We build 100-litre workshop air compressors and need a single-phase electric motor, supplied with its belt pulley, to drive the pump.
One fitter bolts the motor to the tank, tensions the belts and connects it; small workshops then run it for years.

1. Output: 2.2 kW at about 2,850 rpm from 230 V, 50 Hz, on a 16 A circuit. It must run at full load without a break in air up to 40 °C.
2. It starts from rest against 12 N·m.
3. The fitter can reverse the rotation with hand tools and no new parts.
4. Feet to IEC 90L, shaft axis 90 mm above the saddle. Our three saddles take M8 bolts 140 mm apart across, and 100, 125 or 140 mm apart along.
5. The pulley takes two A-section belts 16 mm apart and is 88.5 mm outside, to keep our pump speed. The middle of the belts runs 98.5 mm ahead of the front foot holes. Total belt pull is 600 N. The shaft end is 24 mm with an 8 mm key, to suit our service pulleys.
6. Largest size without the supply cord: 400 mm long, 215 mm wide, 240 mm high.
7. Largest mass 18.5 kg, for lifting by one person.
8. Windings and connections protected to IP44. Apart from the pulley and shaft end, which our belt guard covers, a 12 mm test finger must not reach moving parts.
9. It cuts out on overload and is reset by hand from outside.
10. 50,000 a year, at a works cost of no more than EUR 75.
11. The maker is a motor builder with a light-metal foundry. Its pressure-casting machines are tied to one structural aluminium alloy that conducts poorly, and it melts no pure aluminium.

# The design

**What the compressor asks of the shaft**

Full-load torque is 2,200 W / (2π × 47.5 rev/s) = 7.4 N·m. I size the drive for an 18 N·m peak at starting.

The belts pull 59 mm ahead of the middle of the front bearing, and the bearings stand 232 mm apart. The front bearing therefore carries 600 × (232 + 59) / 232 = 753 N. Rated at 14 kN, nine in ten such bearings outlast (14,000 / 753)³ = 6,400 million turns, or about 37,000 hours. Bending in the 25 mm journal is 600 × 59 / (π × 25³ / 32) = 23 MPa. Tripled for the journal's sharp shoulder it is 69 MPa, against some 250 MPa that C45 steel bears in rotating bending.

**Design decisions**

1. **A short, wide core.** The stator is 140 mm outside with a 76 mm bore, and the core is 88 mm long. The rotor's radius is 37.6 mm, so the shear in the air gap is 7.4 / (2π × 0.0376² × 0.088) = about 9.5 kPa. A slimmer core with a 60 mm bore would need 88 × (37.6 / 29.6)² = 142 mm for the same shear. That would make the motor 416 mm long, over the 400 mm limit.

2. **Two capacitors and a switch that feels speed.** A single-phase winding has no starting torque of its own, so an auxiliary winding stands at 90 degrees to the main one. A 40 µF capacitor stays in circuit, and 250 µF is added for the start. The start branch carries 25 A, while the auxiliary winding runs at 4.4 A, so the start branch must drop out. A timer would open it whether or not a loaded pump had come up to speed. A centrifugal governor opens it by speed.
   - Two sintered weights draw a nylon collar 4 mm along the shaft, against a spring.
   - The collar then releases a bronze leaf, which opens the contacts.
   - The mass lies inboard of the pivots, so its leverage grows as it swings and the switch snaps over. I estimate opening near 2,250 rpm, 79% of running speed.
   - It sits in the closed space between rotor and rear shield, out of the dusty cooling air.

3. **One extruded frame.** Feet, 26 fins, bolt ribs and the deck for the electrical box all run lengthways, so one 6063-T6 profile gives them all. It holds about 0.5 litre of metal: 1.3 kg in aluminium, 3.6 kg in cast iron. Iron would bring the motor to about 19 kg, over the limit. The fins are 2.2 mm thick at the tip. Eight foot holes serve all three saddles.

4. **Holding the stator in a softer, faster-growing metal.** The core is 0.25 mm larger than the frame's bore. At 200 °C the bore grows by 140 × 23.4×10⁻⁶ × 180 = 0.59 mm, so the stator drops in, down to a land left in the bore. At 100 °C aluminium outgrows the core by 0.13 mm, and about half the grip remains.

5. **Keeping a 0.4 mm air gap.** Each die-cast shield has its spigot and bearing seat turned in one chucking. The spigot has 0.04 mm of play on diameter, which can shift the rotor by 0.02 mm. A 100 N wave washer behind the rear bearing holds the rotor against the front shield and takes up thermal growth.

6. **A cage this foundry can pour.** Copper bars would work, but they cost more. The pressure-casting alloy conducts too poorly. I choose A356, poured by gravity through the hot rotor core, and make up for its conductivity with bars 14 mm deep and end rings 20 mm long. The slots are closed by 0.85 mm bridges, which keep the melt in. The 28 bars are skewed by 15 degrees, one stator slot, against cogging.

7. **Cooling in both directions.** The motor draws about 2,700 W, so some 500 W must leave as heat. A fan with ten straight radial blades blows the same way whichever way it turns. A drawn steel cowl leads the air along the fins. Aramid slot liners and wedges suit hot windings.

8. **Capacitors lying down.** Each is 45 × 90 mm. Standing on the deck at 164.5 mm they would reach 254.5 mm, over the height limit. Hung one on each flank at axis height, outside the 80.5 mm fin radius, they would make the motor at least 251 mm wide. Lying along the shaft in one box across the top, they fit within 191 mm of width and 215 mm of height. Shallow troughs in the floor and a raised lid take their roundness.

9. **Reversing by two links.** Six studs stand on an 18 mm square grid. Turning both brass links a quarter turn swaps the ends of the auxiliary branch.

10. **An aluminium pulley, keyed.** At 18 N·m the key carries 18,000 / 12 = 1,500 N. About 31 mm of its length bears on a 3 mm high flank in the hub, so the pressure is 16 MPa. That is far below the 240 MPa or so at which 6061-T6 yields.

**How each family is made at 50,000 a year**

- Frame: extruded, sawn, bored, drilled and tapped. The bore carries 1 mm of stock a side.
- Shields: die-cast A380 with 3 mm walls, draft and cored ears, then turned.
- Cores: stamped and interlocked. The rotor is ground after casting, so its blank carries stock.
- Shaft: turned, knurled, milled and ground, with a ramp or chamfer to lead each part on to its ground seat.
- Pulley: turned from bar, with a through keyway for broaching.
- Cowl, box and lid: drawn from 0.8 mm steel with generous radii, and pierced after drawing.
- Fan, collar and contact plate: injection-moulded with draft. Terminal block and buttons: pressed phenolic.
- Governor carrier and weights: sintered, then drilled.
- Slot liners, wedges and gaskets: cut on steel-rule dies.
- Switch leaf, contact tag, links and capacitor clips: stamped; leaf and clips are then bent.
- Bought: 6205 sealed bearings, shaft seal, wave washer, capacitors, 14 A protector, gland, contacts, key and fasteners.

**Order of assembly**

1. Line the slots, wind and wedge the main winding, lay the barriers, add and wedge the auxiliary winding, and varnish.
2. Heat the frame and drop the stator in.
3. Press the rotor on the shaft; add governor and bearings.
4. Screw the switch into the rear shield.
5. Insert the rotor and bolt on the shields, leading the switch wires through a groove in the frame's bore.
6. Fit key and pulley while the bare shaft tail can be backed, which spares the bearings. Then fit fan and cowl.
7. Mount box, terminal block and capacitors; wire them and close the lid.
8. Test earth and insulation.

**Check against the brief**

1. Output: to be tested. I estimate 2.18 kW at 2,850 rpm, so full output may come slightly below that speed. Line current is designed at 12 A, within the circuit's 16 A; whether its breaker holds at starting has still to be worked out. Winding temperature at 40 °C is to be tested.
2. Starting torque: estimated at 14 N·m against 12; to be tested.
3. Reversal: met, with two links.
4. Feet: sizes met; 90 mm axis height and all three hole spacings. Clamping isn't shown: the M8 bolts bear on a 3.5 mm web between lips 21.5 mm apart. Its bending under their preload must be worked out, and the web thickened if it yields.
5. Pulley and shaft: met; 88.5 mm outside, 16 mm pitch, belt middle 98.5 mm ahead of the front holes, 24 mm shaft end with an 8 mm key. The 600 N pull gives 23 MPa in the shaft.
6. Size: met; 362 × 191 × 215 mm against 400 × 215 × 240 mm.
7. Mass: met; 16.8 kg against 18.5 kg.
8. IP44: to be tested. The rear is the weak place: only the bearing's own seals stand behind a 0.7 mm gap round the shaft. Test finger: to be tested; the shaft's tail turns only 7 mm behind the grille, and the air outlet is up to 11.5 mm wide with the cowl's play. Through 8 mm square holes the shaft could injure a fingertip, so the grille has 6 mm squares on an 8 mm pitch, which keep it off the shaft and leave 56% open instead of 58%. At the outlet the finger jams at its tapered tip, and the fan begins 53 mm further in.
9. Overload: missed as yet. The external reset is met and the trip on current is to be tested, but the protector senses current only, so blocked fins will not trip it. The fins must be kept clean. Before release the line must also pass through a thermal cut-out in the main winding, of the kind that stays open until the supply is switched off, or the winding can burn. Its opening temperature, its rating for the starting current, its seat in the coil ends and the path of its extra lead through the grommet have still to be worked out. That cut-out is to be tested with the fins blocked.
10. Cost: not costed; the works cost must be summed against EUR 75 before release. The single frame profile, aluminium cage, drawn covers and catalogue parts serve it.
11. Foundry: not shown; A380 for the shields, gravity-poured A356 for the cage. The buyer must confirm that A380 is the machines' one alloy and that the foundry can melt A356.

The governor's speeds and the contact force are also estimates, to be tested before tooling. The switch's life has still to be tested, and for that the buyer must give the number of starts. The model lacks the thermal cut-out.

design.py (build123d, millimetres) builds the pieces and their assembly, and ends with product, the parts list, where each made piece names the folder of its shop programs. Its other words: bodies: what moves as one, the first standing still; joins: how the copies of a body hold; joints: a tree, each at 0 in the pose drawn; stops: copies that meet at the end of a range; loops: pins that close a linkage; followers: pushed along until they touch; springs: their two ends; order: each copy with the way it comes from, and how far; show: about six seconds of the product at work; stands: false if it is held, hung or bolted down; mounted: what a wall, door or bench holds; along: threaded on before the wire is fixed; flexes: a piece that bends as the hinge; in_place: wound, tied or threaded where it sits; yearly: how many are made in a year; spec: the ratings, loads, sizes and flows of such a product; harnesses: wires and cables with their ends, holds and runs, cut to length. Part 1 of 2:

FILE: design.py
"""Single-phase compressor motor, frame 90L, 2.2 kW at 2,850 rpm, with a two-groove pulley.

The shaft lies along y. The frame's front face is y = 0 and the pulley is at -y.
Round pieces are built about their own z axis. Outlines are lists of corners: (u, v) or (u, v, radius).
"""
import math
from functools import cache

from build123d import *


# Frame: IEC 90L feet
AXIS_H, FRAME_L, TUBE_R, BORE, BORE_CHAMFER = 90, 170, 73, 140, 0.5
FOOT_SPAN, FOOT_HOLE, FIRST_HOLE, HOLE_STEPS = 140, 10, 16, (0, 100, 125, 140)
FOOT_EDGE, FOOT_HEEL, FOOT_TOP, LIP = 83.5, 54, 7.5, 4
LEG_TOP, LEG_VOID = [(56.5, FOOT_TOP, 1.5), (50.7, 39), (36, 29.7)], [(53.5, 11, 0.8), (48.3, 39), (39.5, 29.7)]  # walls of 2.3 to 3.6
FIN_R, FIN_ROOT, FIN_TIP = 80.5, 2.4, 2.2  # thinner fins do not come through the die
FIN_ANGLES = [51.5, 41, *(18 - 6.5 * k for k in range(9)), -71.5, -78]
BOLT_R, BOLT_START, RIB_R, RIB_ROOT, RIB_TIP, BOLT_THREAD = 79.5, 30, 84, 11, 8, 12
DECK_Z, DECK_W, DECK_EDGE, DECK_NECK = 164.5, 76, 3, 52
DECK_T = 4  # thicker where the floor screws bite
FLOOR_SCREWS = [(x, y) for x in (-30, 30) for y in (10, 70)]
LEAD_X, LEAD_Y, LEAD_HOLE, EARTH_AT = -12, 16, 22, (16, 88)
LAND_D, FRONT_SEAT = 138, 6  # the bore as extruded stays as a stop for the stator
DUCT_W, DUCT_DEEP, DUCT_ANGLE = 8, 3.5, 76  # a groove in the bore takes the switch leads past the stator

# Shields
RIM_R, RIM_T, DISH_R, WALL = 74.5, 4, 71.5, 3
SPIGOT_L, SPIGOT_IN, SPIGOT_PLAY, STOCK, LEAD_IN = 4, 67.6, 0.04, 0.5, 1
EAR_R, EAR_T, EAR_ROOT, EAR_TIP, BOLT_HOLE = 86.5, 11, 19, 13, 5.5
FACE_Z, RING_Z, RING_IN, RING_OUT = 38, 41.5, 48, 53
PAD_CIRCLE, PAD_D, PAD_START = 115, 14, 15  # blind pads on the IEC 90 B14 circle
HOUSING_R, SHAFT_HOLE, SHIELD_RIB = 30, 26.4, 2.5
BEARING_D, BEARING_OD, BEARING_W, FRONT_BEARING_Y, REAR_BEARING_Y = 25, 52, 15, -31, 201  # 6205-2RS
SEAL_OD, SEAL_W, SEAL_Y, WAVE_H = 40, 7, -38.5, 2.4
CONE_R, LUG_START, LUG_W, LUG_T, COWL_SCREW_Y = 53, 90, 12, 13, 177

# Stator
CORE_Y, CORE_L, STATOR_BORE, AIR_GAP = 24, 88, 76, 0.4
SHRINK_FIT = 0.25  # the frame goes on at 200 C; aluminium outgrows the core by 0.13 at 100 C, so half of the grip stays
SLOTS, TOOTH, MOUTH, NECK_R, SLOT_END_R = 24, 4.4, 2.6, 39.8, 50.5
FILM, WEDGE_T, CUFF = 0.25, 1, 3
TURNS_FOOT, TURNS_H, TURNS_IN, TURNS_SPLIT, TURNS_OUT, BARRIER_T = 11, 33, 41, 49, 64, 0.4  # bare copper fills 58% of the coil ends at most

# Rotor
ROTOR_R, BARS, SKEW, BAR_TOP, BAR_FOOT = STATOR_BORE / 2 - AIR_GAP, 28, 15, (34.5, 2.25), (24, 1.25)
END_RING_IN, END_RING_OUT, END_RING_H, END_RING_DRAFT = 17.5, 37, 20, 0.7
PEGS, PEG_R, PEG_D, PEG_H, ROTOR_STOCK = 4, 27, 5, 5, 0.15

# Shaft: 24 mm end with a DIN 6885 key
END_D, END_Y, SHOULDER_Y, KEY_POSE = 24, -100, FIRST_HOLE - 56, 5
KEY_W, KEY_H, KEY_L, KEY_DEEP, HUB_DEEP = 8, 7, 50, 4, 3.3
CENTRE_HOLE, CENTRE_PILOT, CENTRE_DEEP = 4.25, 2, 4.5  # DIN 332 A, 60 degrees
BODY_D, STOP_D, STOP_L, ROTOR_BORE, CARRIER_BORE, GOVERNOR_D = 31.5, 33.5, 4, 32, 30.4, 30
SLIDE_PLAY, SEAT_FIT, ROTOR_FIT, KNURL_FIT, FAN_FIT, SEAT_RAMP = 0.3, 0.01, 0.04, 0.08, 0.1, 1.5
FAN_D, FAN_FLAT, FAN_Y, FAN_L, FAN_PLAY, TAIL_Y = 20, 8.5, 224, 25, 0.2, 254
COLLAR_CLIP, FAN_CLIP = (28.6, 1.5, 5, 3.5), (19, 1.2, 4, 2.6)  # DIN 471 groove, thickness, lug, back

# Pulley: two A-section grooves
PULLEY_D, PULLEY_W, GROOVE_PITCH, GROOVE_TOP, GROOVE_DEEP, GROOVE_ANGLE, GROOVE_EDGE = 88.5, 35, 16, 13.2, 13, 34, 0.6

# Governor
CARRIER_T, CARRIER_Y, CARRIER_R, POST_W, POST_T = 6, 151, 21, 8, 3.5
PIVOT_R, PIN_D, PIN_L, PIVOT_HOLE, WEIGHT_T, FINGER_R, FINGER_D, FORK_PLAY = 37, 3, 22, 3.2, 14, 30.5, 4, 0.3
SPRING_OD, SPRING_WIRE, SPRING_L, STROKE = 39, 1.8, 17, 4
COLLAR_WALL, COLLAR_R, FLANGE_R, DISC_R, COLLAR_L = 2.2, 24, 32, 36, 14.2
COLLAR_Y = CARRIER_Y + CARRIER_T + SPRING_L
GROOVE_W = FINGER_D + FORK_PLAY
COLLAR_CLIP_Y = COLLAR_Y + 2 * COLLAR_WALL + GROOVE_W
FINGER_Y = COLLAR_Y + COLLAR_WALL + GROOVE_W / 2
PIVOT_Y = FINGER_Y - STROKE / 2
WEIGHT_SWING = 2 * math.degrees(math.atan(STROKE / 2 / (PIVOT_R - FINGER_R)))

# Start switch
PLATE_T, PLATE_IN, PLATE_OUT, PLATE_SCREW_R, TIE_ANGLE, TIE_BAR = 2, 27, 56, 43, 62, 3.5
LEAF_T, LEAF_IN, LEAF_OUT, LEAF_ROOT, LEAF_KNEE, LEAF_NECK, TONGUE_W = 0.5, 26.5, 37.5, 39.5, -6, 20, 12  # the rear bearing passes through it
LEAF_FREE, KNEE_FREE, LEAF_SWING = 5.5, 6.5, 4.5  # 1.7 N on the contacts and 6.5 N on the collar at rest; a gap of 2.4 when open
CONTACT_R, CONTACT_D, CONTACT_H, CONTACT_SHANK, TAG_T = 42, 6, 1.5, 3, 0.5
RIVET_R, RIVET_PITCH, RIVET_HOLE, FOOT_W, TAB_W, TAB_L = 45, 14, 3.1, 9.5, 4.8, 7  # IEC 61210 push-on tabs, 4.8 x 0.5
BUTTON_R, BUTTON_D, BUTTON_H, BUTTON_FLOOR, BUTTON_HOLE = 31.5, 8, 4, 1.5, 2.1
TAB_ROOT = (RIVET_PITCH + FOOT_W) / 2
LEAF_RISE = TAG_T + 2 * CONTACT_H
LEAF_SLOPE = math.degrees(math.atan(LEAF_RISE / (LEAF_ROOT + LEAF_KNEE)))
BUTTON_SEAT = LEAF_T + LEAF_RISE
PLATE_Y = COLLAR_Y + COLLAR_L + BUTTON_H + BUTTON_SEAT

# Fan and cowl
FAN_R, FAN_DISC_R, FAN_WALL, FAN_SEAT, BLADES = 76, 48, 2.4, 16, 10
SHEET, COWL_Y, COWL_L, COWL_R, COWL_STEP_R, COWL_BACK_R = 0.8, 171, 91, 86.5, 82.5, 58
COWL_PLAY, COWL_LEAD = 0.3, 9.5  # lugs and ears taper from this height, to centre the cowl
COWL_STEP, COWL_CONE, GRILLE_HOLE, GRILLE_PITCH, GRILLE_R = 44, 72, 6, 8, 50  # wider holes would let a fingertip reach the shaft

# Capacitor box
BOX_Y, BOX_W, BOX_D, BOX_H, BOX_R = 51, 175, 117, 37, 9
FLOOR_W, TROUGH_X, TROUGH_DEEP, TROUGH_R, BOX_TAPER = 90, 54, 3.5, 24, 2
LID_W, LID_D, LID_LIP, PAN_W, PAN_D, PAN_H, LID_SCREW_X, LID_SCREW_Y = 191, 131, 3.6, 173, 115, 9, 90, 60
BOX_GASKET_T, GASKET_L, SPACER_T, SPACER_D = 3, 94, 2, 8  # the spacers limit the squeeze
LID_GASKET_T, LID_SEAT_H, LID_SEAT_D = 2, 1.3, 5.1  # the threaded necks limit the squeeze
CAP_D, CAP_L, CAP_X, CAP_Y, STRAP_W, STRAP_DIP = 45, 90, 60.5, 4.5, 10, 15
LINER_D, LINER_T, LINER_GAP = 44, 2, 1.3  # the foam grips cans of 44 to 46
BLOCK_Y, BLOCK_W, BLOCK_D, BLOCK_H, STUD_PITCH, POCKET_H, BLOCK_SEAT, BLOCK_RIB = 47, 50, 32, 13.5, 18, 9.5, 5, 2.5
GLAND_X, GLAND_Z, GLAND_D, BREAKER_X, BREAKER_Z, BREAKER_D, GROMMET_D = 16, 188.3, 20, -18, 191, 11, 16
CORD_D, BREAKER_L, SPADE_L, SPADE_PITCH = 11.5, 26, 8, 16  # H07RN-F 3G2.5 cord
M4_HOLE, NUT_H, WASHER_T, LOCK_T, LINK_T, LINK_W, RING_T = 4.5, 3.2, 0.9, 0.5, 1, 8, 0.8
BOX_Z = DECK_Z + SPACER_T
FLOOR_Z, FLANGE_Z = BOX_Z + SHEET, BOX_Z + BOX_H
LID_Z = FLANGE_Z + LID_SEAT_H + SHEET
CAP_Z = FLOOR_Z - TROUGH_DEEP + SHEET + LINER_GAP + CAP_D / 2
BACK_Y = BOX_Y + BOX_D / 2
FLANGE_W, FLANGE_D = LID_W - 2 * SHEET - 1, LID_D - 2 * SHEET - 1
BLOCK_SCREWS = [(x, BLOCK_Y) for x in (-STUD_PITCH / 2, STUD_PITCH / 2)]
DECK_SCREWS = [*FLOOR_SCREWS, *BLOCK_SCREWS, EARTH_AT]
LID_SCREWS = [(i * LID_SCREW_X, j * LID_SCREW_Y) for i in (-1, 1) for j in (-1, 1)]

UP, DOWN = (Align.CENTER, Align.CENTER, Align.MIN), (Align.CENTER, Align.CENTER, Align.MAX)


def outline(corners):
    with BuildSketch() as sketch:
        Polygon(*[c[:2] for c in corners], align=None)
        for u, v, radius in [c for c in corners if len(c) == 3]:
            fillet(sketch.vertices().sort_by_distance((u, v, 0))[0], radius)
    return sketch.sketch


def turned(corners, arc=360):
    with BuildPart() as body:
        with BuildSketch(Plane.XZ):
            add(outline(corners))
        revolve(axis=Axis.Z, revolution_arc=arc)
    return body.part


def tube(inner, outer, z0, z1):
    return turned([(inner, z0), (outer, z0), (outer, z1), (inner, z1)])


def tapped(d, core, depth):
    """A blind thread along z, with the drilled hole that runs on beyond it."""
    return turned([(0, 0), (d / 2, 0), (d / 2, depth), (core / 2, depth), (core / 2, depth + 2.5), (0, depth + 2.5 + 0.3 * core)])


def symmetric(half):
    """The whole outline from its upper half."""
    return [(u, -v, *radius) for u, v, *radius in half] + half[::-1]


def polar(radius, angle):
    return radius * math.cos(math.radians(angle)), radius * math.sin(math.radians(angle))


def thirds(start):
    return [start, start + 120, start + 240]


# ---- Frame and shields

def frame_section():
    foot = [(FOOT_HEEL, LIP), (FOOT_HEEL, 0), (FOOT_HEEL + LIP, 0), (FOOT_HEEL + LIP, LIP, 0.5), (FOOT_EDGE - LIP, LIP, 0.5),
            (FOOT_EDGE - LIP, 0), (FOOT_EDGE, 0), (FOOT_EDGE, FOOT_TOP, 3)]
    deck = [(0, DECK_Z), (DECK_W / 2, DECK_Z, 0.5), (DECK_W / 2, DECK_Z - DECK_EDGE, 0.5), (DECK_W / 2 - 5, DECK_Z - DECK_T),
            (DECK_NECK / 2, DECK_Z - DECK_T, 1), (DECK_NECK / 2, AXIS_H), (0, AXIS_H)]
    with BuildSketch() as section:
        with Locations((0, -AXIS_H)):
            add(outline(foot + LEG_TOP))
            add(outline(LEG_VOID), mode=Mode.SUBTRACT)
            add(outline(deck))
        with Locations(*[Rot(0, 0, angle) for angle in FIN_ANGLES]):
            add(outline(symmetric([(TUBE_R - 1, FIN_ROOT / 2), (FIN_R, FIN_TIP / 2, 1)])))
        mirror(about=Plane.YZ)
        Circle(TUBE_R)
        with PolarLocations(0, 3, BOLT_START):
            add(outline(symmetric([(TUBE_R - 2, RIB_ROOT / 2), (RIB_R, RIB_TIP / 2, 1)])))
        Circle(LAND_D / 2, mode=Mode.SUBTRACT)
        with PolarLocations(BORE / 2 + DUCT_DEEP, 1, DUCT_ANGLE):
            RectangleRounded(DUCT_W, DUCT_W, 1.5, align=(Align.MAX, Align.CENTER), mode=Mode.SUBTRACT)
    return section.sketch


SEATS = [(BORE, FRONT_SEAT), (LAND_D, FRONT_SEAT + 4), (LAND_D, CORE_Y - 1), (BORE, CORE_Y)]


def make_frame():
    mouth = BORE / 2 + BORE_CHAMFER
    with BuildPart() as frame:
        extrude(frame_section(), FRAME_L)
        for seat in ([(mouth, 0), (BORE / 2, BORE_CHAMFER), *[(d / 2, y) for d, y in SEATS[:2]]],
                     [*[(d / 2, y) for d, y in SEATS[2:]], (BORE / 2, FRAME_L - BORE_CHAMFER), (mouth, FRAME_L)]):
            add(turned([(0, seat[0][1]), *seat, (0, seat[-1][1])]), mode=Mode.SUBTRACT)
        with Locations(Pos(), Pos(0, 0, FRAME_L) * Rot(0, 180, 0)), PolarLocations(BOLT_R, 3, BOLT_START):
            add(tapped(5, 4.2, BOLT_THREAD), mode=Mode.SUBTRACT)  # M5
        with BuildSketch(Plane.XZ.offset(AXIS_H)):
            with Locations(*[(side * FOOT_SPAN / 2, FIRST_HOLE + step) for side in (-1, 1) for step in HOLE_STEPS]):
                Circle(FOOT_HOLE / 2)
        extrude(amount=-FOOT_TOP, mode=Mode.SUBTRACT)
        deck = Plane.XZ.offset(AXIS_H - DECK_Z)
        with BuildSketch(deck):
            with Locations((-LEAD_X, LEAD_Y)):
                Circle(LEAD_HOLE / 2)
            with Locations(*[(-x, y) for x, y in [*BLOCK_SCREWS, EARTH_AT]]):
                Circle(2)  # M4
        extrude(amount=12, mode=Mode.SUBTRACT)
        with BuildSketch(deck):
            with Locations(*FLOOR_SCREWS):
                Circle(2)  # M4
        extrude(amount=DECK_T, mode=Mode.SUBTRACT)
    return frame.part


def lug(root, tip, height):
    with BuildPart() as block:
        with BuildSketch(Plane.XY.offset(-STOCK)):
            add(outline(symmetric([(SPIGOT_IN + 0.5, root / 2), (EAR_R, tip / 2, 2)])))
        extrude(amount=height + STOCK, taper=2)
        fillet(block.faces().sort_by(Axis.Z)[-1].edges().filter_by(lambda e: e.center().X > DISH_R), 0.6)
    return block.part


def ear_cores():
    """A pocket and the lead of the bolt hole keep an ear's walls even"""
    with BuildPart() as cores:
        with BuildSketch(Plane.XY.offset(-STOCK)):
            with Locations((DISH_R + 1.9, 0)):
                RectangleRounded(3.8, 10, 1.5)
            with Locations((BOLT_R, 0)):
                Circle(BOLT_HOLE / 2 - 0.3)
        extrude(amount=EAR_T - 2.5, taper=3)
    return cores.part


def cast_rim():
    """From the dish over the rim and the spigot to the inside, with stock for turning."""
    return [(DISH_R, RIM_T, 1), (RIM_R - 0.15, RIM_T, 1), (RIM_R, -STOCK), (BORE / 2 + STOCK + 0.1, -STOCK, 0.6),
            (BORE / 2 + STOCK - 0.1, -SPIGOT_L), (SPIGOT_IN, -SPIGOT_L)]


def cast_housing(mouth, floor):
    """The bearing housing from its outside to the floor of its bore, with stock for turning."""
    return [(HOUSING_R, mouth, 1), (BEARING_OD / 2 - 0.3, mouth), (BEARING_OD / 2 - 0.9, floor - STOCK, 0.8)]


def shield_rib(corners):
    with BuildPart() as rib:
        with BuildSketch(Plane.XZ):
            add(outline(corners))
        extrude(amount=SHIELD_RIB, both=True)
        low = min(c[1] for c in corners)
        with BuildSketch(Plane.YZ):
            add(outline([(side * (SHIELD_RIB / 2 + rise * 0.04 - 0.2), low + rise) for side, rise in ((-1, 0), (1, 0), (1, 30), (-1, 30))]))
        extrude(amount=RIM_R, mode=Mode.INTERSECT)
    return rib.part


def register():
    """What the lathe takes off the joint face and the spigot."""
    return tube((BORE - SPIGOT_PLAY) / 2, 100, -SPIGOT_L, 0)


def seat_bore(d, mouth, floor):
    """The seat of a bearing or seal, with a lead-in at its mouth."""
    wide = (d + LEAD_IN) / 2
    return turned([(0, 0), (wide, 0), (wide, mouth), (d / 2, mouth + LEAD_IN), (d / 2, floor), (0, floor)])


FRONT_FLOOR, SEAL_FLOOR = -FRONT_BEARING_Y, -SEAL_Y
FRONT_MOUTH = FRONT_FLOOR - BEARING_W - 1


@cache
def front_shield_casting():
    inside = FACE_Z - WALL
    with BuildPart() as shield:
        add(turned([(SHAFT_HOLE / 2 + 0.3, RING_Z), (24, RING_Z, 3), (29, FACE_Z, 3), (42, FACE_Z, 6), (RING_IN - 1, RING_Z - 1), (RING_IN - 1, FACE_Z + 1),
                    (RING_OUT - 1, FACE_Z + 1), (RING_OUT - 1, FACE_Z), (DISH_R - 0.8, FACE_Z - 0.5, 15), *cast_rim(), (SPIGOT_IN - 0.8, inside - 0.5, 11.5),
                    (HOUSING_R + 0.8, inside, 2), *cast_housing(FRONT_MOUTH, FRONT_FLOOR), (SEAL_OD / 2 - 0.3, FRONT_FLOOR - STOCK),
                    (SEAL_OD / 2 - 0.7, SEAL_FLOOR - STOCK, 0.8), (SHAFT_HOLE / 2, SEAL_FLOOR - STOCK)]))
        with BuildSketch(Plane.XY.offset(RING_Z)) as ring:
            Circle(RING_OUT - 0.3)
            with PolarLocations(PAD_CIRCLE / 2 - 3, 4, PAD_START):
                SlotCenterToCenter(6, PAD_D - 0.6)
            fillet(ring.vertices().filter_by(lambda v: abs(math.hypot(v.X, v.Y) - RING_OUT) < 0.5 and abs(v.Y) > 1), 1.5)
            Circle(RING_IN, mode=Mode.SUBTRACT)
        extrude(amount=-6.5, taper=-5)
        fillet(shield.faces().filter_by(Plane.XY).group_by(Axis.Z)[-1].sort_by(SortBy.AREA)[-1].outer_wire().edges(), 0.8)
        with PolarLocations(0, 3, BOLT_START):
            add(lug(EAR_ROOT, EAR_TIP, EAR_T))
            add(ear_cores(), mode=Mode.SUBTRACT)
        with PolarLocations(0, 6, BOLT_START):
            add(shield_rib([(HOUSING_R - 1, FRONT_MOUTH + 2), (HOUSING_R + 3, FRONT_MOUTH + 2), (65, inside - 5), (60, inside + 1), (HOUSING_R - 1, inside + 1)]))
    return shield.part


def make_front_shield():
    with BuildPart() as shield:
        add(front_shield_casting())
        add(register(), mode=Mode.SUBTRACT)
        add([seat_bore(BEARING_OD, FRONT_MOUTH, FRONT_FLOOR), seat_bore(SEAL_OD, FRONT_FLOOR, SEAL_FLOOR)], mode=Mode.SUBTRACT)
        with PolarLocations(BOLT_R, 3, BOLT_START):
            Hole(BOLT_HOLE / 2)
    return shield.part


REAR_MOUTH = REAR_BEARING_Y - FRAME_L - 1
REAR_FLOOR = REAR_BEARING_Y - FRAME_L + BEARING_W + WAVE_H
BOSS_Z, BOSS_THREAD, LUG_THREAD = PLATE_Y + PLATE_T - FRAME_L, 9, 5.5
COWL_SEAT_R = COWL_R - SHEET - COWL_PLAY


@cache
def rear_shield_casting():
    """A cone that leaves the air's way to the fins free"""
    back = REAR_FLOOR + WALL
    with BuildPart() as shield:
        add(turned([(SHAFT_HOLE / 2 + 0.3, back), (CONE_R, back, 6), (DISH_R - 0.3, LUG_T, 10), *cast_rim(), (SPIGOT_IN - 0.3, LUG_T, 8),
                    (CONE_R - 2, REAR_FLOOR, 3), (HOUSING_R + 0.8, REAR_FLOOR, 2), *cast_housing(REAR_MOUTH, REAR_FLOOR),
                    (21, REAR_FLOOR - STOCK), (20, REAR_FLOOR + 0.5), (SHAFT_HOLE / 2, REAR_FLOOR + 0.5)]))
        with PolarLocations(0, 3, BOLT_START):
            add(lug(EAR_ROOT, EAR_TIP, EAR_T))
            add(ear_cores(), mode=Mode.SUBTRACT)
        with PolarLocations(0, 3, LUG_START):
            add(lug(LUG_W + 1, LUG_W, LUG_T))
            add(shield_rib([(HOUSING_R - 1, REAR_MOUTH + 3), (PLATE_SCREW_R, REAR_MOUTH + 3), (PLATE_SCREW_R, REAR_FLOOR + 1), (HOUSING_R - 1, REAR_FLOOR + 1)]))
        add(turned([(COWL_SEAT_R + 2, COWL_LEAD - 3.5), (COWL_SEAT_R + 2, COWL_LEAD + 7), (COWL_SEAT_R - 4, COWL_LEAD + 7)]), mode=Mode.SUBTRACT)
        with BuildSketch(Plane.XY.offset(LUG_T)):
            with PolarLocations(COWL_SEAT_R - LUG_THREAD - 4, 3, LUG_START):
                RectangleRounded(8, 7, 1.5)
        extrude(amount=WALL - LUG_T, taper=3, mode=Mode.SUBTRACT)
        with Locations((0, 0, BOSS_Z - STOCK)), PolarLocations(PLATE_SCREW_R, 3, LUG_START):
            Cone(4, 4.9, REAR_FLOOR - BOSS_Z + 1, align=UP)
    return shield.part


def make_rear_shield():
    with BuildPart() as shield:
        add(rear_shield_casting())
        add([register(), tube(COWL_SEAT_R, 100, 0, LUG_T)], mode=Mode.SUBTRACT)
        Cylinder(PLATE_SCREW_R + 5, BOSS_Z, align=UP, mode=Mode.SUBTRACT)
        add(seat_bore(BEARING_OD, REAR_MOUTH, REAR_FLOOR), mode=Mode.SUBTRACT)
        with PolarLocations(BOLT_R, 3, BOLT_START):
            Hole(BOLT_HOLE / 2)
        with Locations((0, 0, BOSS_Z)), PolarLocations(PLATE_SCREW_R, 3, LUG_START):
            add(tapped(4, 3.3, BOSS_THREAD), mode=Mode.SUBTRACT)  # M4
        with Locations((0, 0, COWL_SCREW_Y - FRAME_L)), PolarLocations(COWL_SEAT_R, 3, LUG_START):
            Cylinder(2, 2 * LUG_THREAD + 4, rotation=(0, 90, 0), mode=Mode.SUBTRACT)  # M4
    return shield.part


# ---- Stator

SLOT_HALF = 180 / SLOTS
SLOT_END = polar(SLOT_END_R, SLOT_HALF)[1] - TOOTH / 2  # radius of a slot's round bottom
MAIN_SLOTS = [centre + SLOT_HALF * k for centre in (90, 270) for k in range(-7, 8, 2)]
AUX_SLOTS = [centre + SLOT_HALF * k for centre in (0, 180) for k in range(-3, 4, 2)]


def slot_half_width(radius, inset=0):
    return radius * math.tan(math.radians(SLOT_HALF)) - (TOOTH / 2 + inset) / math.cos(math.radians(SLOT_HALF))


def slot(start, inset=0):
    """A pear-shaped slot between parallel teeth, from the radius start outward."""
    back, side = polar(SLOT_END - inset, 90 + SLOT_HALF)
    with BuildSketch() as sketch:
        with BuildLine():
            flanks = Polyline(symmetric([(SLOT_END_R + back, side), (start, slot_half_width(start, inset))]))
            ThreePointArc(flanks @ 1, (SLOT_END_R + SLOT_END - inset, 0), flanks @ 0)
        make_face()
    return sketch.sketch


def make_stator_core():
    with BuildPart() as core:
        with BuildSketch():
            Circle((BORE + SHRINK_FIT) / 2)
            Circle(STATOR_BORE / 2, mode=Mode.SUBTRACT)
            with PolarLocations(0, SLOTS, SLOT_HALF):
                add(slot(NECK_R), mode=Mode.SUBTRACT)
                add(outline(symmetric([(ROTOR_R, MOUTH / 2), (NECK_R - 0.8, MOUTH / 2), (NECK_R, slot_half_width(NECK_R))])), mode=Mode.SUBTRACT)
        extrude(amount=CORE_L)
    return core.part


def make_slot_liner():
    with BuildPart() as liner:
        with BuildSketch():
            add(slot(NECK_R))
            add(slot(NECK_R, FILM), mode=Mode.SUBTRACT)
        extrude(amount=CORE_L / 2 + CUFF, both=True)
    return liner.part


WEDGE_W = round(2 * slot_half_width(NECK_R, FILM), 1)


def make_slot_wedge():
    with BuildPart() as wedge:
        Box(WEDGE_W, CORE_L + 2 * CUFF, WEDGE_T, align=UP)
    return wedge.part


FAN_IN, FAN_OUT = NECK_R + WEDGE_T, SLOT_END_R + SLOT_END
FAN_FOOT, RING_FOOT, RING_TOP = (CORE_L / 2 + rise for rise in (CUFF + 0.5, TURNS_FOOT, TURNS_H))


def winding(slots, inner, outer):
    """The room that a winding fills: its slots, and at each end two fans of coil ends that gather into a ring, which is thin where the coils part."""
    belt, coils_a_pole = SLOT_HALF * len(slots), len(slots) // 4
    half, dip = polar((inner + outer) / 2, belt / 2)[1], (TURNS_H - TURNS_FOOT) * (1 - 1 / coils_a_pole)
    saddle = (half ** 2 + dip ** 2) / (2 * dip)
    fan = [(FAN_IN, FAN_FOOT), (FAN_OUT, FAN_FOOT), (outer - 0.2, RING_FOOT - 0.2), (outer - 0.2, RING_FOOT + 5), (inner + 0.2, RING_FOOT + 5), (inner + 0.2, RING_FOOT - 0.2)]
    with BuildPart() as coils:
        with BuildSketch():
            with Locations(*[Rot(0, 0, angle) for angle in slots]):
                add(slot(FAN_IN, FILM))
        extrude(amount=FAN_FOOT + 0.1)
        with PolarLocations(0, 2, slots[0] - SLOT_HALF + 1):
            add(turned(fan, belt - 2))
        add(turned([(inner, RING_FOOT, 2), (outer, RING_FOOT, 2), (outer, RING_TOP, 3), (inner, RING_TOP, 3)]))
        with Locations(Pos(0, 0, RING_TOP - dip + saddle) * Rot(0, 0, slots[0] - SLOT_HALF + belt / 2)):
            Cylinder(saddle, 2 * BORE, rotation=(0, 90, 0), mode=Mode.SUBTRACT)
        mirror(about=Plane.XY)
    return coils.part


def make_main_winding():
    return winding(MAIN_SLOTS, TURNS_SPLIT + BARRIER_T, TURNS_OUT)


def make_auxiliary_winding():
    return winding(AUX_SLOTS, TURNS_IN, TURNS_SPLIT)


def make_phase_barrier():
    """A band between the two rings; its skirts lie on the fans, and its webs reach down between the slot liners' cuffs."""
    band = [(TURNS_SPLIT + BARRIER_T, RING_FOOT), (TURNS_SPLIT + BARRIER_T, RING_TOP), (TURNS_SPLIT, RING_TOP), (TURNS_SPLIT, RING_FOOT)]
    inner, outer = FAN_IN - 0.2 - BARRIER_T, FAN_OUT + 0.2
    with BuildPart() as barrier:
        for slots, foot in ((MAIN_SLOTS, inner), (AUX_SLOTS, outer)):
            with PolarLocations(0, 2, slots[0] - SLOT_HALF):
                add(turned([(foot, FAN_FOOT), (foot + BARRIER_T, FAN_FOOT), *band], SLOT_HALF * len(slots)))
        with BuildSketch(*[Plane.XZ.rotated((0, 0, slots[0] - SLOT_HALF + half)) for slots in (MAIN_SLOTS, AUX_SLOTS) for half in (0, 180)]):
            Polygon((inner - 0.2, FAN_FOOT - CUFF), (outer + 0.6, FAN_FOOT - CUFF), (outer + 0.6, FAN_FOOT), (TURNS_SPLIT + 0.6, RING_FOOT),
                    (TURNS_SPLIT - 0.2, RING_FOOT), (inner - 0.2, FAN_FOOT), align=None)
        extrude(amount=BARRIER_T / 2, both=True)
    return barrier.part


# ---- Rotor

@cache
def rotor_bars():
    (top, wide), (foot, narrow) = BAR_TOP, BAR_FOOT
    with BuildLine() as pear:
        outer = ThreePointArc((top, -wide), (top + wide, 0), (top, wide))
        inner = ThreePointArc((foot, narrow), (foot - narrow, 0), (foot, -narrow))
        Line(outer @ 1, inner @ 0)
        Line(inner @ 1, outer @ 0)
    bar = Solid.extrude_linear_with_rotation(Face(pear.wire()), (0, 0, 0), (0, 0, CORE_L), SKEW)
    return [bar.rotate(Axis.Z, 360 / BARS * k) for k in range(BARS)]


def make_rotor_core(stock=0):
    with BuildPart() as core:
        add(tube(ROTOR_BORE / 2 - stock, ROTOR_R + stock, 0, CORE_L))
        add(rotor_bars(), mode=Mode.SUBTRACT)
    return core.part


@cache
def end_rings():
    with BuildPart() as rings:
        add(turned([(END_RING_IN, CORE_L), (END_RING_OUT, CORE_L), (END_RING_OUT - END_RING_DRAFT, CORE_L + END_RING_H, 1), (END_RING_IN + END_RING_DRAFT, CORE_L + END_RING_H, 1)]))
        with Locations((0, 0, CORE_L + END_RING_H)), PolarLocations(PEG_R, PEGS):
            Cone(PEG_D / 2, PEG_D / 2 - 0.3, PEG_H, align=UP)  # pegs for the balancing washers
        mirror(about=Plane.XY.offset(CORE_L / 2))
    return rings.part


def make_cage():
    with BuildPart() as cage:
        add(end_rings())
        add(rotor_bars())
    return cage.part


def shaft_parts(grind=0):
    """Diameter and y of the corners of each length of the shaft, from the pulley rearward; each seat has a ramp that leads its part on."""
    end, journal, seat = END_D + SEAT_FIT + grind, BEARING_D + SEAT_FIT + grind, ROTOR_BORE + ROTOR_FIT + grind
    shoulder, knurl, core_end, knurl_end = FRONT_BEARING_Y + BEARING_W, CARRIER_BORE + KNURL_FIT, CORE_Y + CORE_L, CARRIER_Y + CARRIER_T
    return {"front journal": [(end, END_Y), (end, SHOULDER_Y), (journal, SHOULDER_Y + SEAT_RAMP), (journal, shoulder)],
            "stop": [(BODY_D, shoulder), (BODY_D, CORE_Y - STOP_L), (STOP_D, CORE_Y - STOP_L), (STOP_D, CORE_Y)],
            "rotor seat": [(seat, CORE_Y), (seat, core_end), (BODY_D, core_end + SEAT_RAMP)],
            "governor": [(BODY_D, CARRIER_Y), (knurl, CARRIER_Y), (knurl, knurl_end - 1), (GOVERNOR_D, knurl_end), (GOVERNOR_D, REAR_BEARING_Y)],
            "rear journal": [(journal, REAR_BEARING_Y), (journal, FAN_Y - SEAT_RAMP), (journal - 0.8, FAN_Y)],
            "fan seat": [(FAN_D, FAN_Y), (FAN_D, TAIL_Y)]}


CLIP_GROOVES = [(COLLAR_CLIP_Y, COLLAR_CLIP), (FAN_Y + FAN_L + FAN_PLAY, FAN_CLIP)]


def make_shaft():
    cone = (CENTRE_HOLE - CENTRE_PILOT) / 2 / math.tan(math.radians(30))
    centre = [(CENTRE_HOLE / 2, 0), (CENTRE_PILOT / 2, cone), (CENTRE_PILOT / 2, CENTRE_DEEP - 0.3 * CENTRE_PILOT), (0, CENTRE_DEEP)]
    with BuildPart() as shaft:
        add(turned([*[(r, END_Y + deep) for r, deep in centre[::-1]], *[(d / 2, y) for part in shaft_parts().values() for d, y in part],
                    *[(r, TAIL_Y - deep) for r, deep in centre]]))
        ends = shaft.faces().filter_by(Plane.XY).sort_by(Axis.Z)
        chamfer([ends[0].outer_wire().edge(), ends[-1].outer_wire().edge()], 1)
        for y, (groove, thick, *_) in CLIP_GROOVES:
            add(tube(groove / 2, BODY_D, y, y + thick + 0.1), mode=Mode.SUBTRACT)
        with BuildSketch(Plane.YZ.offset(END_D / 2 - KEY_DEEP)):
            with Locations((0, END_Y)):
                SlotOverall(2 * KEY_L, KEY_W, rotation=90)
        extrude(amount=KEY_H, mode=Mode.SUBTRACT)
        with Locations((FAN_FLAT, 0, FAN_Y)):
            Box(FAN_D, FAN_D, TAIL_Y - FAN_Y, align=(Align.MIN, Align.CENTER, Align.MIN), mode=Mode.SUBTRACT)
    return shaft.part


GROOVES = [(PULLEY_W + side * GROOVE_PITCH) / 2 for side in (-1, 1)]
GROOVE_FLANK = [(PULLEY_D / 2, GROOVE_TOP / 2 + GROOVE_EDGE / 2),
                *[(PULLEY_D / 2 - deep, GROOVE_TOP / 2 - deep * math.tan(math.radians(GROOVE_ANGLE / 2))) for deep in (GROOVE_EDGE, GROOVE_DEEP)]]


def make_pulley():
    rim = PULLEY_D / 2
    with BuildPart() as pulley:
        add(tube(END_D / 2, rim, 0, PULLEY_W))
        chamfer(pulley.edges().filter_by(GeomType.CIRCLE), 0.8)
        for z in GROOVES:
            add(turned([(r, z + side) for r, side in symmetric(GROOVE_FLANK)]), mode=Mode.SUBTRACT)
        Box(END_D / 2 + HUB_DEEP, KEY_W, PULLEY_W, align=(Align.MIN, Align.CENTER, Align.MIN), mode=Mode.SUBTRACT)
        with Locations(Plane.YZ * Pos(0, GROOVES[1])):  # M5 set screw over the key
            Cylinder(2.5, rim, align=UP, mode=Mode.SUBTRACT)
    return pulley.part


# ---- Governor

FORK_W = WEIGHT_T + 2 * FORK_PLAY
PIVOT_Z = PIVOT_Y - CARRIER_Y


def carrier_plan():
    with BuildSketch() as plan:
        Circle(CARRIER_R)
        RectangleRounded(2 * PIVOT_R + POST_W, FORK_W + 2 * POST_T, 1)
        fillet(plan.vertices().filter_by(lambda v: abs(v.X) < CARRIER_R), 5)
    return plan.sketch


def carrier_posts():
    with BuildSketch() as posts:
        with GridLocations(2 * PIVOT_R, FORK_W + POST_T, 2, 2):
            RectangleRounded(POST_W, POST_T, 1)
    return posts.sketch


def make_carrier():
    with BuildPart() as carrier:
        extrude(carrier_plan(), CARRIER_T)
        extrude(carrier_posts(), PIVOT_Z + POST_W / 2)
        Hole(CARRIER_BORE / 2)
        with Locations(Plane.XZ * Pos(-PIVOT_R, PIVOT_Z), Plane.XZ * Pos(PIVOT_R, PIVOT_Z)):
            Hole(PIVOT_HOLE / 2)
    return carrier.part


def weight_outline():
    """A bell crank about its pivot. The mass lies well inboard, so its leverage grows faster than the spring's force and the governor snaps over."""
    tip, heel = (FINGER_R - PIVOT_R, STROKE / 2), SPRING_OD / 2 + 1.5 - PIVOT_R
    with BuildSketch() as crank:
        add(outline([(3.8, 3.8, 3), (-1.8, 3.8, 2), (-4, 2.2, 1.5), (tip[0], tip[1] + 1.2), (tip[0], tip[1] - 1.2), (-4.2, -0.2, 0.8), (-4.2, -3.2, 1),
                     (heel, -3.2, 1), (heel, -11.5, 2), (-7, -11.5, 3), (3.8, -3, 3)]))
        with Locations(tip):
            Circle(FINGER_D / 2)
        fillet(crank.vertices().sort_by_distance(tip)[:2], 0.6)
    return crank.sketch


def make_weight():
    with BuildPart() as weight:
        extrude(weight_outline(), WEIGHT_T / 2, both=True)
        Hole(PIN_D / 2)
    return weight.part


def make_collar():
    bore, flange = (GOVERNOR_D + SLIDE_PLAY) / 2, COLLAR_WALL + GROOVE_W
    sleeve, nose, floor, neck = bore + 1.8, STROKE - SPRING_L, flange + COLLAR_WALL, COLLAR_R - COLLAR_WALL
    with BuildPart() as collar:
        add(turned([(bore + 0.2, nose), (sleeve - 0.2, nose), (sleeve, 0), (FLANGE_R, 0), (FLANGE_R, COLLAR_WALL), (sleeve + 0.4, COLLAR_WALL),
                    (sleeve + 0.4, flange), (FLANGE_R, flange), (FLANGE_R, floor), (COLLAR_R, floor, 1), (COLLAR_R, COLLAR_L - COLLAR_WALL, 1),
                    (DISC_R, COLLAR_L - COLLAR_WALL), (DISC_R, COLLAR_L), (neck + 0.1, COLLAR_L, 1), (neck, floor), (bore + 0.08, floor), (bore, 0)]))
        with Locations((0, 0, COLLAR_WALL)), GridLocations(sleeve + FINGER_R - 3, FORK_W + 1.6, 2, 2):
            Box(FINGER_R - sleeve + 2.5, 1.6, GROOVE_W, align=UP)  # cheeks tie the flanges together, and the fingers carry it round by them
    return collar.part


def make_governor_spring():
    return tube(SPRING_OD / 2 - SPRING_WIRE, SPRING_OD / 2, 0, SPRING_L)


# ---- Start switch: z = 0 is the plate's front face and z points at the rotor

def rivet_places(side):
    return [(side * RIVET_R, v * RIVET_PITCH / 2) for v in (-1, 1)]


def terminal_foot(side, inner=RIVET_R - FOOT_W / 2):
    """The riveted foot of the leaf or the tag, with its push-on tab."""
    outer, near, far, top = RIVET_R + FOOT_W / 2, RIVET_R - TAB_W / 2, RIVET_R + TAB_W / 2, TAB_ROOT + TAB_L
    corners = [(inner, -TAB_ROOT, 1), (outer, -TAB_ROOT, 1), (outer, TAB_ROOT, 1), (far, TAB_ROOT, 0.3), (far, top, 1), (near, top, 1), (near, TAB_ROOT, 0.3), (inner, TAB_ROOT, 1)]
    return outline([(side * u, v, radius) for u, v, radius in corners[::side]])


def make_contact_plate():
    with BuildPart() as plate:
        add(turned([(PLATE_IN, 0), (PLATE_OUT, 0), (PLATE_OUT - 0.05, -PLATE_T), (PLATE_IN + 0.05, -PLATE_T)]))
        with BuildSketch():
            with Locations((RIVET_R - FOOT_W / 2, TAB_ROOT)):  # room for the receptacle on its tab
                RectangleRounded(PLATE_IN, PLATE_OUT, 2, align=(Align.MIN, Align.MIN))
            with PolarLocations(PLATE_OUT - TIE_BAR - 1, 1, TIE_ANGLE):  # for the tie that holds its lead
                SlotOverall(5, 2, rotation=90)
            mirror(about=Plane.YZ)
        extrude(amount=-PLATE_T, mode=Mode.SUBTRACT)
        with PolarLocations(PLATE_SCREW_R, 3, LUG_START):
            Hole(M4_HOLE / 2)
        with Locations(*rivet_places(-1), *rivet_places(1)):
            Hole(RIVET_HOLE / 2)
        with Locations((CONTACT_R, 0)):
            Hole(CONTACT_D / 2)
    return plate.part


def leaf_flat(stretch=0):
    """The leaf in plan; its blank is longer by the stretch, which the slope takes up."""
    with BuildSketch() as flat:
        with Locations((stretch, 0)):
            Circle(LEAF_OUT)
            add(outline(symmetric([(-RIVET_R, LEAF_NECK / 2), (0, LEAF_NECK / 2), (0, TONGUE_W / 2), (CONTACT_R + 4, TONGUE_W / 2, 3)])))
        fillet(flat.vertices().filter_by(lambda v: LEAF_IN < abs(v.X - stretch) < LEAF_OUT), 2)
        add(terminal_foot(-1))
        with Locations(*rivet_places(-1)):
            Circle(RIVET_HOLE / 2, mode=Mode.SUBTRACT)
        for x, y, d in ((0, 0, 2 * LEAF_IN), (CONTACT_R, 0, CONTACT_SHANK), (0, BUTTON_R, BUTTON_HOLE), (0, -BUTTON_R, BUTTON_HOLE)):
            with Locations((x + stretch, y)):
                Circle(d / 2, mode=Mode.SUBTRACT)
    return flat.sketch


def make_leaf():
    """It rises from its foot and would spring open; past the knee it is set the other way, to press the contacts."""
    side = [(-PLATE_OUT, 0), (-LEAF_ROOT, 0), (LEAF_KNEE, LEAF_RISE), (PLATE_OUT, LEAF_RISE)]
    with BuildPart() as leaf:
        extrude(leaf_flat(), LEAF_RISE + 1, dir=(0, 0, 1))
        with BuildSketch(Plane.XZ):
            add(outline(side + [(u, v + LEAF_T) for u, v in side[::-1]]))
        extrude(amount=LEAF_OUT + 1, both=True, mode=Mode.INTERSECT)
    return leaf.part


def make_contact_tag():
    with BuildPart() as tag:
        extrude(terminal_foot(1, CONTACT_R - 4), TAG_T)
        with Locations(*rivet_places(1)):
            Hole(RIVET_HOLE / 2)
        with Locations((CONTACT_R, 0)):
            Hole(CONTACT_SHANK / 2)
    return tag.part


def make_button():
    """A flat rubbing pad, with its rivet's head sunk below the face."""
    return turned([(BUTTON_HOLE / 2, 0), (BUTTON_D / 2, 0), (BUTTON_D / 2 - 0.1, BUTTON_H, 0.5), (2, BUTTON_H), (1.9, BUTTON_FLOOR), (BUTTON_HOLE / 2, BUTTON_FLOOR)])


# ---- Fan and cowl

def make_fan():
    """A small back disc and open radial blades, which blow in either direction of rotation"""
    hub = FAN_D / 2 + 3
    with BuildPart() as fan:
        with BuildSketch(Plane.YZ):
            add(outline([(-FAN_WALL / 2, 0), (FAN_WALL / 2, 0), (FAN_WALL / 2 - 0.45, FAN_L), (0.45 - FAN_WALL / 2, FAN_L)]))
        extrude(amount=FAN_R)
        with BuildSketch(Plane.XZ):
            add(outline([(hub - 1, 0), (FAN_R, 0), (FAN_R - 0.5, FAN_L - 8, 3), (FAN_R - 12, FAN_L, 3), (40, FAN_L, 10), (hub - 1, FAN_L - 10)]))
        blade = extrude(amount=FAN_WALL, both=True, mode=Mode.PRIVATE) & fan.part
        with PolarLocations(0, BLADES):
            add(blade, mode=Mode.REPLACE)
        add(turned([(0, 0), (FAN_DISC_R, 0), (FAN_DISC_R - 0.1, FAN_WALL), (hub + 0.3, FAN_WALL, 1.2), (hub - 0.1, FAN_L), (0, FAN_L)]))
        with BuildSketch():
            Circle((FAN_D - FAN_FIT) / 2)
            split(bisect_by=Plane.YZ.offset(FAN_FLAT), keep=Keep.BOTTOM)
        extrude(amount=FAN_SEAT, mode=Mode.SUBTRACT)
        add(turned([(0, FAN_SEAT), (FAN_D / 2 + 0.3, FAN_SEAT), (FAN_D / 2 + 0.5, FAN_L), (0, FAN_L)]), mode=Mode.SUBTRACT)
    return fan.part


def cowl_form():
    return turned([(0, 0), (COWL_R, 0), (COWL_R, COWL_STEP - 2, 4), (COWL_STEP_R, COWL_STEP + 2, 4), (COWL_STEP_R, COWL_CONE, 8),
                   (COWL_BACK_R, COWL_L, 10), (0, COWL_L)])


def grille():
    grid = [(i * GRILLE_PITCH, j * GRILLE_PITCH) for i in range(-6, 7) for j in range(-6, 7)]
    return [Rot(0, 0, 45) * Pos(u, v) for u, v in grid if math.hypot(u, v) < GRILLE_R]


def make_cowl():
    with BuildPart() as cowl:
        add(cowl_form())
        offset(amount=-SHEET, openings=cowl.faces().sort_by(Axis.Z)[0])
        with BuildSketch(Plane.XY.offset(COWL_L)):
            with Locations(*grille()):
                RectangleRounded(GRILLE_HOLE, GRILLE_HOLE, 0.8)
        extrude(amount=-SHEET, mode=Mode.SUBTRACT)
        with Locations((0, 0, COWL_SCREW_Y - COWL_Y)), PolarLocations(COWL_R, 3, LUG_START):
            Cylinder(M4_HOLE / 2, 4, rotation=(0, 90, 0), mode=Mode.SUBTRACT)
    return cowl.part


# ---- Capacitor box; z = 0 is the underside of its floor

def tub(inset):
    """The drawn form under a slab: the outside (inset 0) or the inside (inset one sheet)."""
    top = BOX_H - SHEET + inset
    half = [(FLOOR_W / 2 + 0.2 * inset, inset, 20 + inset), (TROUGH_X + 0.2 * inset, inset - TROUGH_DEEP, 20 - inset),
            (BOX_W / 2 - BOX_TAPER - inset, inset - TROUGH_DEEP, TROUGH_R - inset), (BOX_W / 2 - inset, top)]
    with BuildPart() as form:
        with BuildSketch(Plane.XZ):
            add(outline(half + [(-u, *rest) for u, *rest in reversed(half)]))
        extrude(amount=BOX_D / 2 - inset, both=True)
        fillet(form.faces().filter_by(Plane.XZ).edges().filter_by(lambda e: e.center().Z < top - 1), BOX_R - inset)
        with Locations((0, 0, top)):
            Box(LID_W + 40, LID_D + 40, 20, align=UP)
        fillet(form.faces().filter_by(Plane.XY).sort_by(Axis.Z)[-2].inner_wires()[0].edges(), 2 * SHEET + inset)
    return form.part


FLOOR_HOLES = [(x, y - BOX_Y) for x, y in DECK_SCREWS]
WALL_HOLES = [(GLAND_X, GLAND_Z - BOX_Z, GLAND_D + 0.2), (BREAKER_X, BREAKER_Z - BOX_Z, BREAKER_D + 0.2)]


def make_box():
    with BuildPart() as box:
        add(tub(0))
        add(tub(SHEET), mode=Mode.SUBTRACT)
        with Locations(*[(x, y, BOX_H) for x, y in LID_SCREWS]):
            Cylinder(LID_SEAT_D / 2, LID_SEAT_H, align=UP)  # necks, drawn as closed bubbles and then opened, carry the threads and the lid
        with BuildSketch():
            RectangleRounded(FLANGE_W, FLANGE_D, 4)
            with Locations(*LID_SCREWS):
                Circle(2, mode=Mode.SUBTRACT)  # M4
            with Locations(*FLOOR_HOLES):
                Circle(M4_HOLE / 2, mode=Mode.SUBTRACT)
            with Locations((LEAD_X, LEAD_Y - BOX_Y)):
                Circle(GROMMET_D / 2, mode=Mode.SUBTRACT)
        extrude(amount=BOX_H + LID_SEAT_H, both=True, mode=Mode.INTERSECT)
        for x, z, d in WALL_HOLES:
            with Locations((x, BOX_D / 2, z)):
                Cylinder(d / 2, 4, rotation=(90, 0, 0), mode=Mode.SUBTRACT)
    return box.part


def lid_form():
    """z = 0 is the top of the flange."""
    with BuildPart() as form:
        with BuildSketch():
            RectangleRounded(LID_W, LID_D, 5)
        extrude(amount=-LID_LIP)
        with BuildSketch():
            RectangleRounded(PAN_W, PAN_D, 12)
        extrude(amount=PAN_H, taper=10)
        fillet(form.edges().group_by(Axis.Z)[-1], 3)
        flange = form.faces().filter_by(Plane.XY).sort_by(Axis.Z)[1]
        fillet([*flange.outer_wire().edges(), *flange.inner_wires()[0].edges()], 1.6)
    return form.part


def make_lid():
    with BuildPart() as lid:
        add(lid_form())
        offset(amount=-SHEET, openings=lid.faces().sort_by(Axis.Z)[0])
        with Locations(*LID_SCREWS):
            Hole(M4_HOLE / 2)
    return lid.part


def lid_gasket_flat():
    """Its corners are notched round the screws"""
    with BuildSketch() as flat:
        RectangleRounded(FLANGE_W - 1, FLANGE_D - 1, 4)
        RectangleRounded(BOX_W + 3, BOX_D + 3, BOX_R + 3, mode=Mode.SUBTRACT)
        with Locations(*[Pos(x * 1.02, y * 1.03, 0) * Rot(0, 0, math.copysign(45, x * y)) for x, y in LID_SCREWS]):
            SlotOverall(LID_SEAT_D + 5.2, LID_SEAT_D + 0.2, mode=Mode.SUBTRACT)
    return flat.sketch


def make_lid_gasket():
    with BuildPart() as gasket:
        extrude(lid_gasket_flat(), LID_GASKET_T / 2, both=True)
    return gasket.part


def box_gasket_flat():
    with BuildSketch() as flat:
        with Locations((0, GASKET_L / 2 + 2)):
            RectangleRounded(DECK_W - 1, GASKET_L + 2, 3)
        with Locations(*DECK_SCREWS):
            Circle(SPACER_D / 2, mode=Mode.SUBTRACT)
        with Locations((LEAD_X, LEAD_Y)):
            Circle(LEAD_HOLE / 2, mode=Mode.SUBTRACT)
    return flat.sketch


def make_box_gasket():
    with BuildPart() as gasket:
        extrude(box_gasket_flat(), BOX_GASKET_T / 2, both=True)
    return gasket.part


STRAP_R, STRAP_TOE, STRAP_SLIT = CAP_D / 2 + LINER_GAP, 4.2, 0.05
STRAP_CENTRE = Vector(CAP_X - FLOOR_SCREWS[-1][0], CAP_Z - FLOOR_Z)
STRAP_HEEL = STRAP_CENTRE + Vector(polar(STRAP_R, -90 - STRAP_DIP))
STRAP_KNEE = STRAP_HEEL.X - (SHEET - STRAP_HEEL.Y) / math.tan(math.radians(STRAP_DIP))
STRAP_LEG, STRAP_TOP = STRAP_CENTRE.X - STRAP_R, 2 * SHEET + STRAP_SLIT


def make_strap():
    """A P-clip round a capacitor, drawn shut by a floor screw; the origin is that screw"""
    with BuildPart() as strap:
        with BuildSketch(Plane.XZ):
            with BuildLine():
                FilletPolyline((-STRAP_TOE, STRAP_TOP - SHEET), (STRAP_LEG, STRAP_TOP - SHEET), (STRAP_LEG, STRAP_CENTRE.Y), radius=2 * SHEET)
                CenterArc(STRAP_CENTRE, STRAP_R, 180, -180)
                offset(amount=SHEET, side=Side.LEFT)
            make_face()
            with BuildLine():
                CenterArc(STRAP_CENTRE, STRAP_R, 0, -90 - STRAP_DIP)
                FilletPolyline(STRAP_HEEL, (STRAP_KNEE, SHEET), (-STRAP_TOE, SHEET), radius=2 * SHEET)
                offset(amount=SHEET, side=Side.LEFT)
            make_face()
        extrude(amount=STRAP_W / 2, both=True)
        Hole(M4_HOLE / 2, 2)
    return strap.part


def make_strap_liner():
    return tube(LINER_D / 2, LINER_D / 2 + LINER_T, -STRAP_W / 2, STRAP_W / 2)  # stretched over the can


def stud_hole():
    return turned([(0, POCKET_H), (2.2, POCKET_H), (2.1, BLOCK_H), (0, BLOCK_H)])

def make_terminal_block():
    """Six studs on a square grid, so that the links can be turned to reverse the motor"""
    with BuildPart() as block:
        with BuildSketch():
            RectangleRounded(BLOCK_W, BLOCK_D, 3)
        extrude(amount=BLOCK_H, taper=1.5)
        with BuildSketch(Plane.XY.offset(BLOCK_H)):  # ribs lengthen the creepage between the studs, and pass under the links
            Rectangle(BLOCK_W - 2, 2)
            with GridLocations(STUD_PITCH, 0, 2, 1):
                Rectangle(2, BLOCK_D - 2)
        extrude(amount=BLOCK_RIB, taper=3)
        with BuildSketch():
            with GridLocations(STUD_PITCH, STUD_PITCH, 3, 2):
                RegularPolygon(3.7, 6, major_radius=False)
        extrude(amount=POCKET_H, taper=1, mode=Mode.SUBTRACT)
        with BuildSketch(Plane.XY.offset(BLOCK_H + BLOCK_RIB)):
            with GridLocations(STUD_PITCH, 0, 2, 1):
                Circle(4.6)
        extrude(amount=BLOCK_SEAT - BLOCK_H - BLOCK_RIB, taper=1.5, mode=Mode.SUBTRACT)
        with GridLocations(STUD_PITCH, STUD_PITCH, 3, 2):
            add(stud_hole(), mode=Mode.SUBTRACT)
        with GridLocations(STUD_PITCH, 0, 2, 1):
            Cone(M4_HOLE / 2, M4_HOLE / 2 + 0.1, BLOCK_SEAT, align=UP, mode=Mode.SUBTRACT)
    return block.part


def make_link():
    with BuildPart() as link:
        with BuildSketch():
            RectangleRounded(STUD_PITCH + LINK_W, LINK_W, 2)
        extrude(amount=LINK_T)
        with GridLocations(STUD_PITCH, 0, 2, 1):
            Hole(M4_HOLE / 2)
    return link.part


# ---- Bought parts

def hexagon(flats, z0, z1, bore=0):
    with BuildPart() as nut:
        with BuildSketch(Plane.XY.offset(z0)):
            RegularPolygon(flats / 2, 6, major_radius=False)
        extrude(amount=z1 - z0)
        edge = 0.06 * flats
        add(turned([(bore / 2, z0), (0.6 * flats, z0), (0.6 * flats, z1 - edge), (0.48 * flats, z1), (bore / 2, z1)]), mode=Mode.INTERSECT)
    return nut.part


def shank(d, length):
    return turned([(0, 0), (d / 2, 0), (d / 2, 0.5 - length), (d / 2 - 0.5, -length), (0, -length)])


def make_flange_bolt():
    with BuildPart() as bolt:
        add([shank(5, 20), hexagon(8, 0, 5.4), turned([(0, 0), (5.9, 0), (5.9, 1), (4, 1.8), (0, 1.8)])])
    return bolt.part


def make_screw(length, head=((4, 0), (4, 1.3))):
    with BuildPart() as screw:
        add([shank(4, length), turned([(0, 0), *head, (3, 3.1, 3), (0, 3.1)])])
        with Locations(Pos(0, 0, 1.2), Pos(0, 0, 1.2) * Rot(0, 0, 90)):
            Box(4.2, 0.9, 2, align=UP, mode=Mode.SUBTRACT)
    return screw.part


def make_collar_screw():
    return make_screw(8, ((4.9, 0), (4.9, 0.8), (4, 0.9)))


def make_stud():
    with BuildPart() as stud:
        add([shank(4, 16), hexagon(7, 0, 2.8)])
    return stud.part


def make_lock_washer():
    with BuildPart() as washer:
        add(tube(2.15, 4, 0, LOCK_T))
        with PolarLocations(4, 11):
            Box(2, 0.8, LOCK_T, align=UP, mode=Mode.SUBTRACT)
    return washer.part


def make_spring_washer():
    with BuildPart() as washer:
        add(tube(2.05, 3.8, 0, WASHER_T))
        with Locations(Pos(3, 0, WASHER_T / 2) * Rot(30, 0, 0)):
            Box(3, 0.3, 4 * WASHER_T, mode=Mode.SUBTRACT)
    return washer.part


def make_set_screw():
    with BuildPart() as screw:
        add(turned([(0, 0), (2.5, 0), (2.5, -10.8), (1.25, -12), (0, -11.3)]))
        add(hexagon(2.5, -3, 1), mode=Mode.SUBTRACT)
    return screw.part


def make_key():
    with BuildPart() as key:
        with BuildSketch():
            SlotOverall(KEY_L, KEY_W)
        extrude(amount=KEY_H)
        chamfer(key.edges().filter_by(Plane.XY), 0.3)
    return key.part


def make_circlip(groove, thick, lug, back):
    with BuildPart() as clip:
        with BuildSketch():
            with Locations((0, 0.2 * back)):
                Circle(groove / 2 + 0.8 * back)
            Rectangle(12, groove, align=(Align.CENTER, Align.MAX))
            Circle(groove / 2 + lug, mode=Mode.INTERSECT)
            Circle(groove / 2, mode=Mode.SUBTRACT)
            Rectangle(4, groove, align=(Align.CENTER, Align.MAX), mode=Mode.SUBTRACT)
            with Locations((-4, -(groove + lug) / 2 + 0.6), (4, -(groove + lug) / 2 + 0.6)):
                Circle(1, mode=Mode.SUBTRACT)
        extrude(amount=thick)
    return clip.part
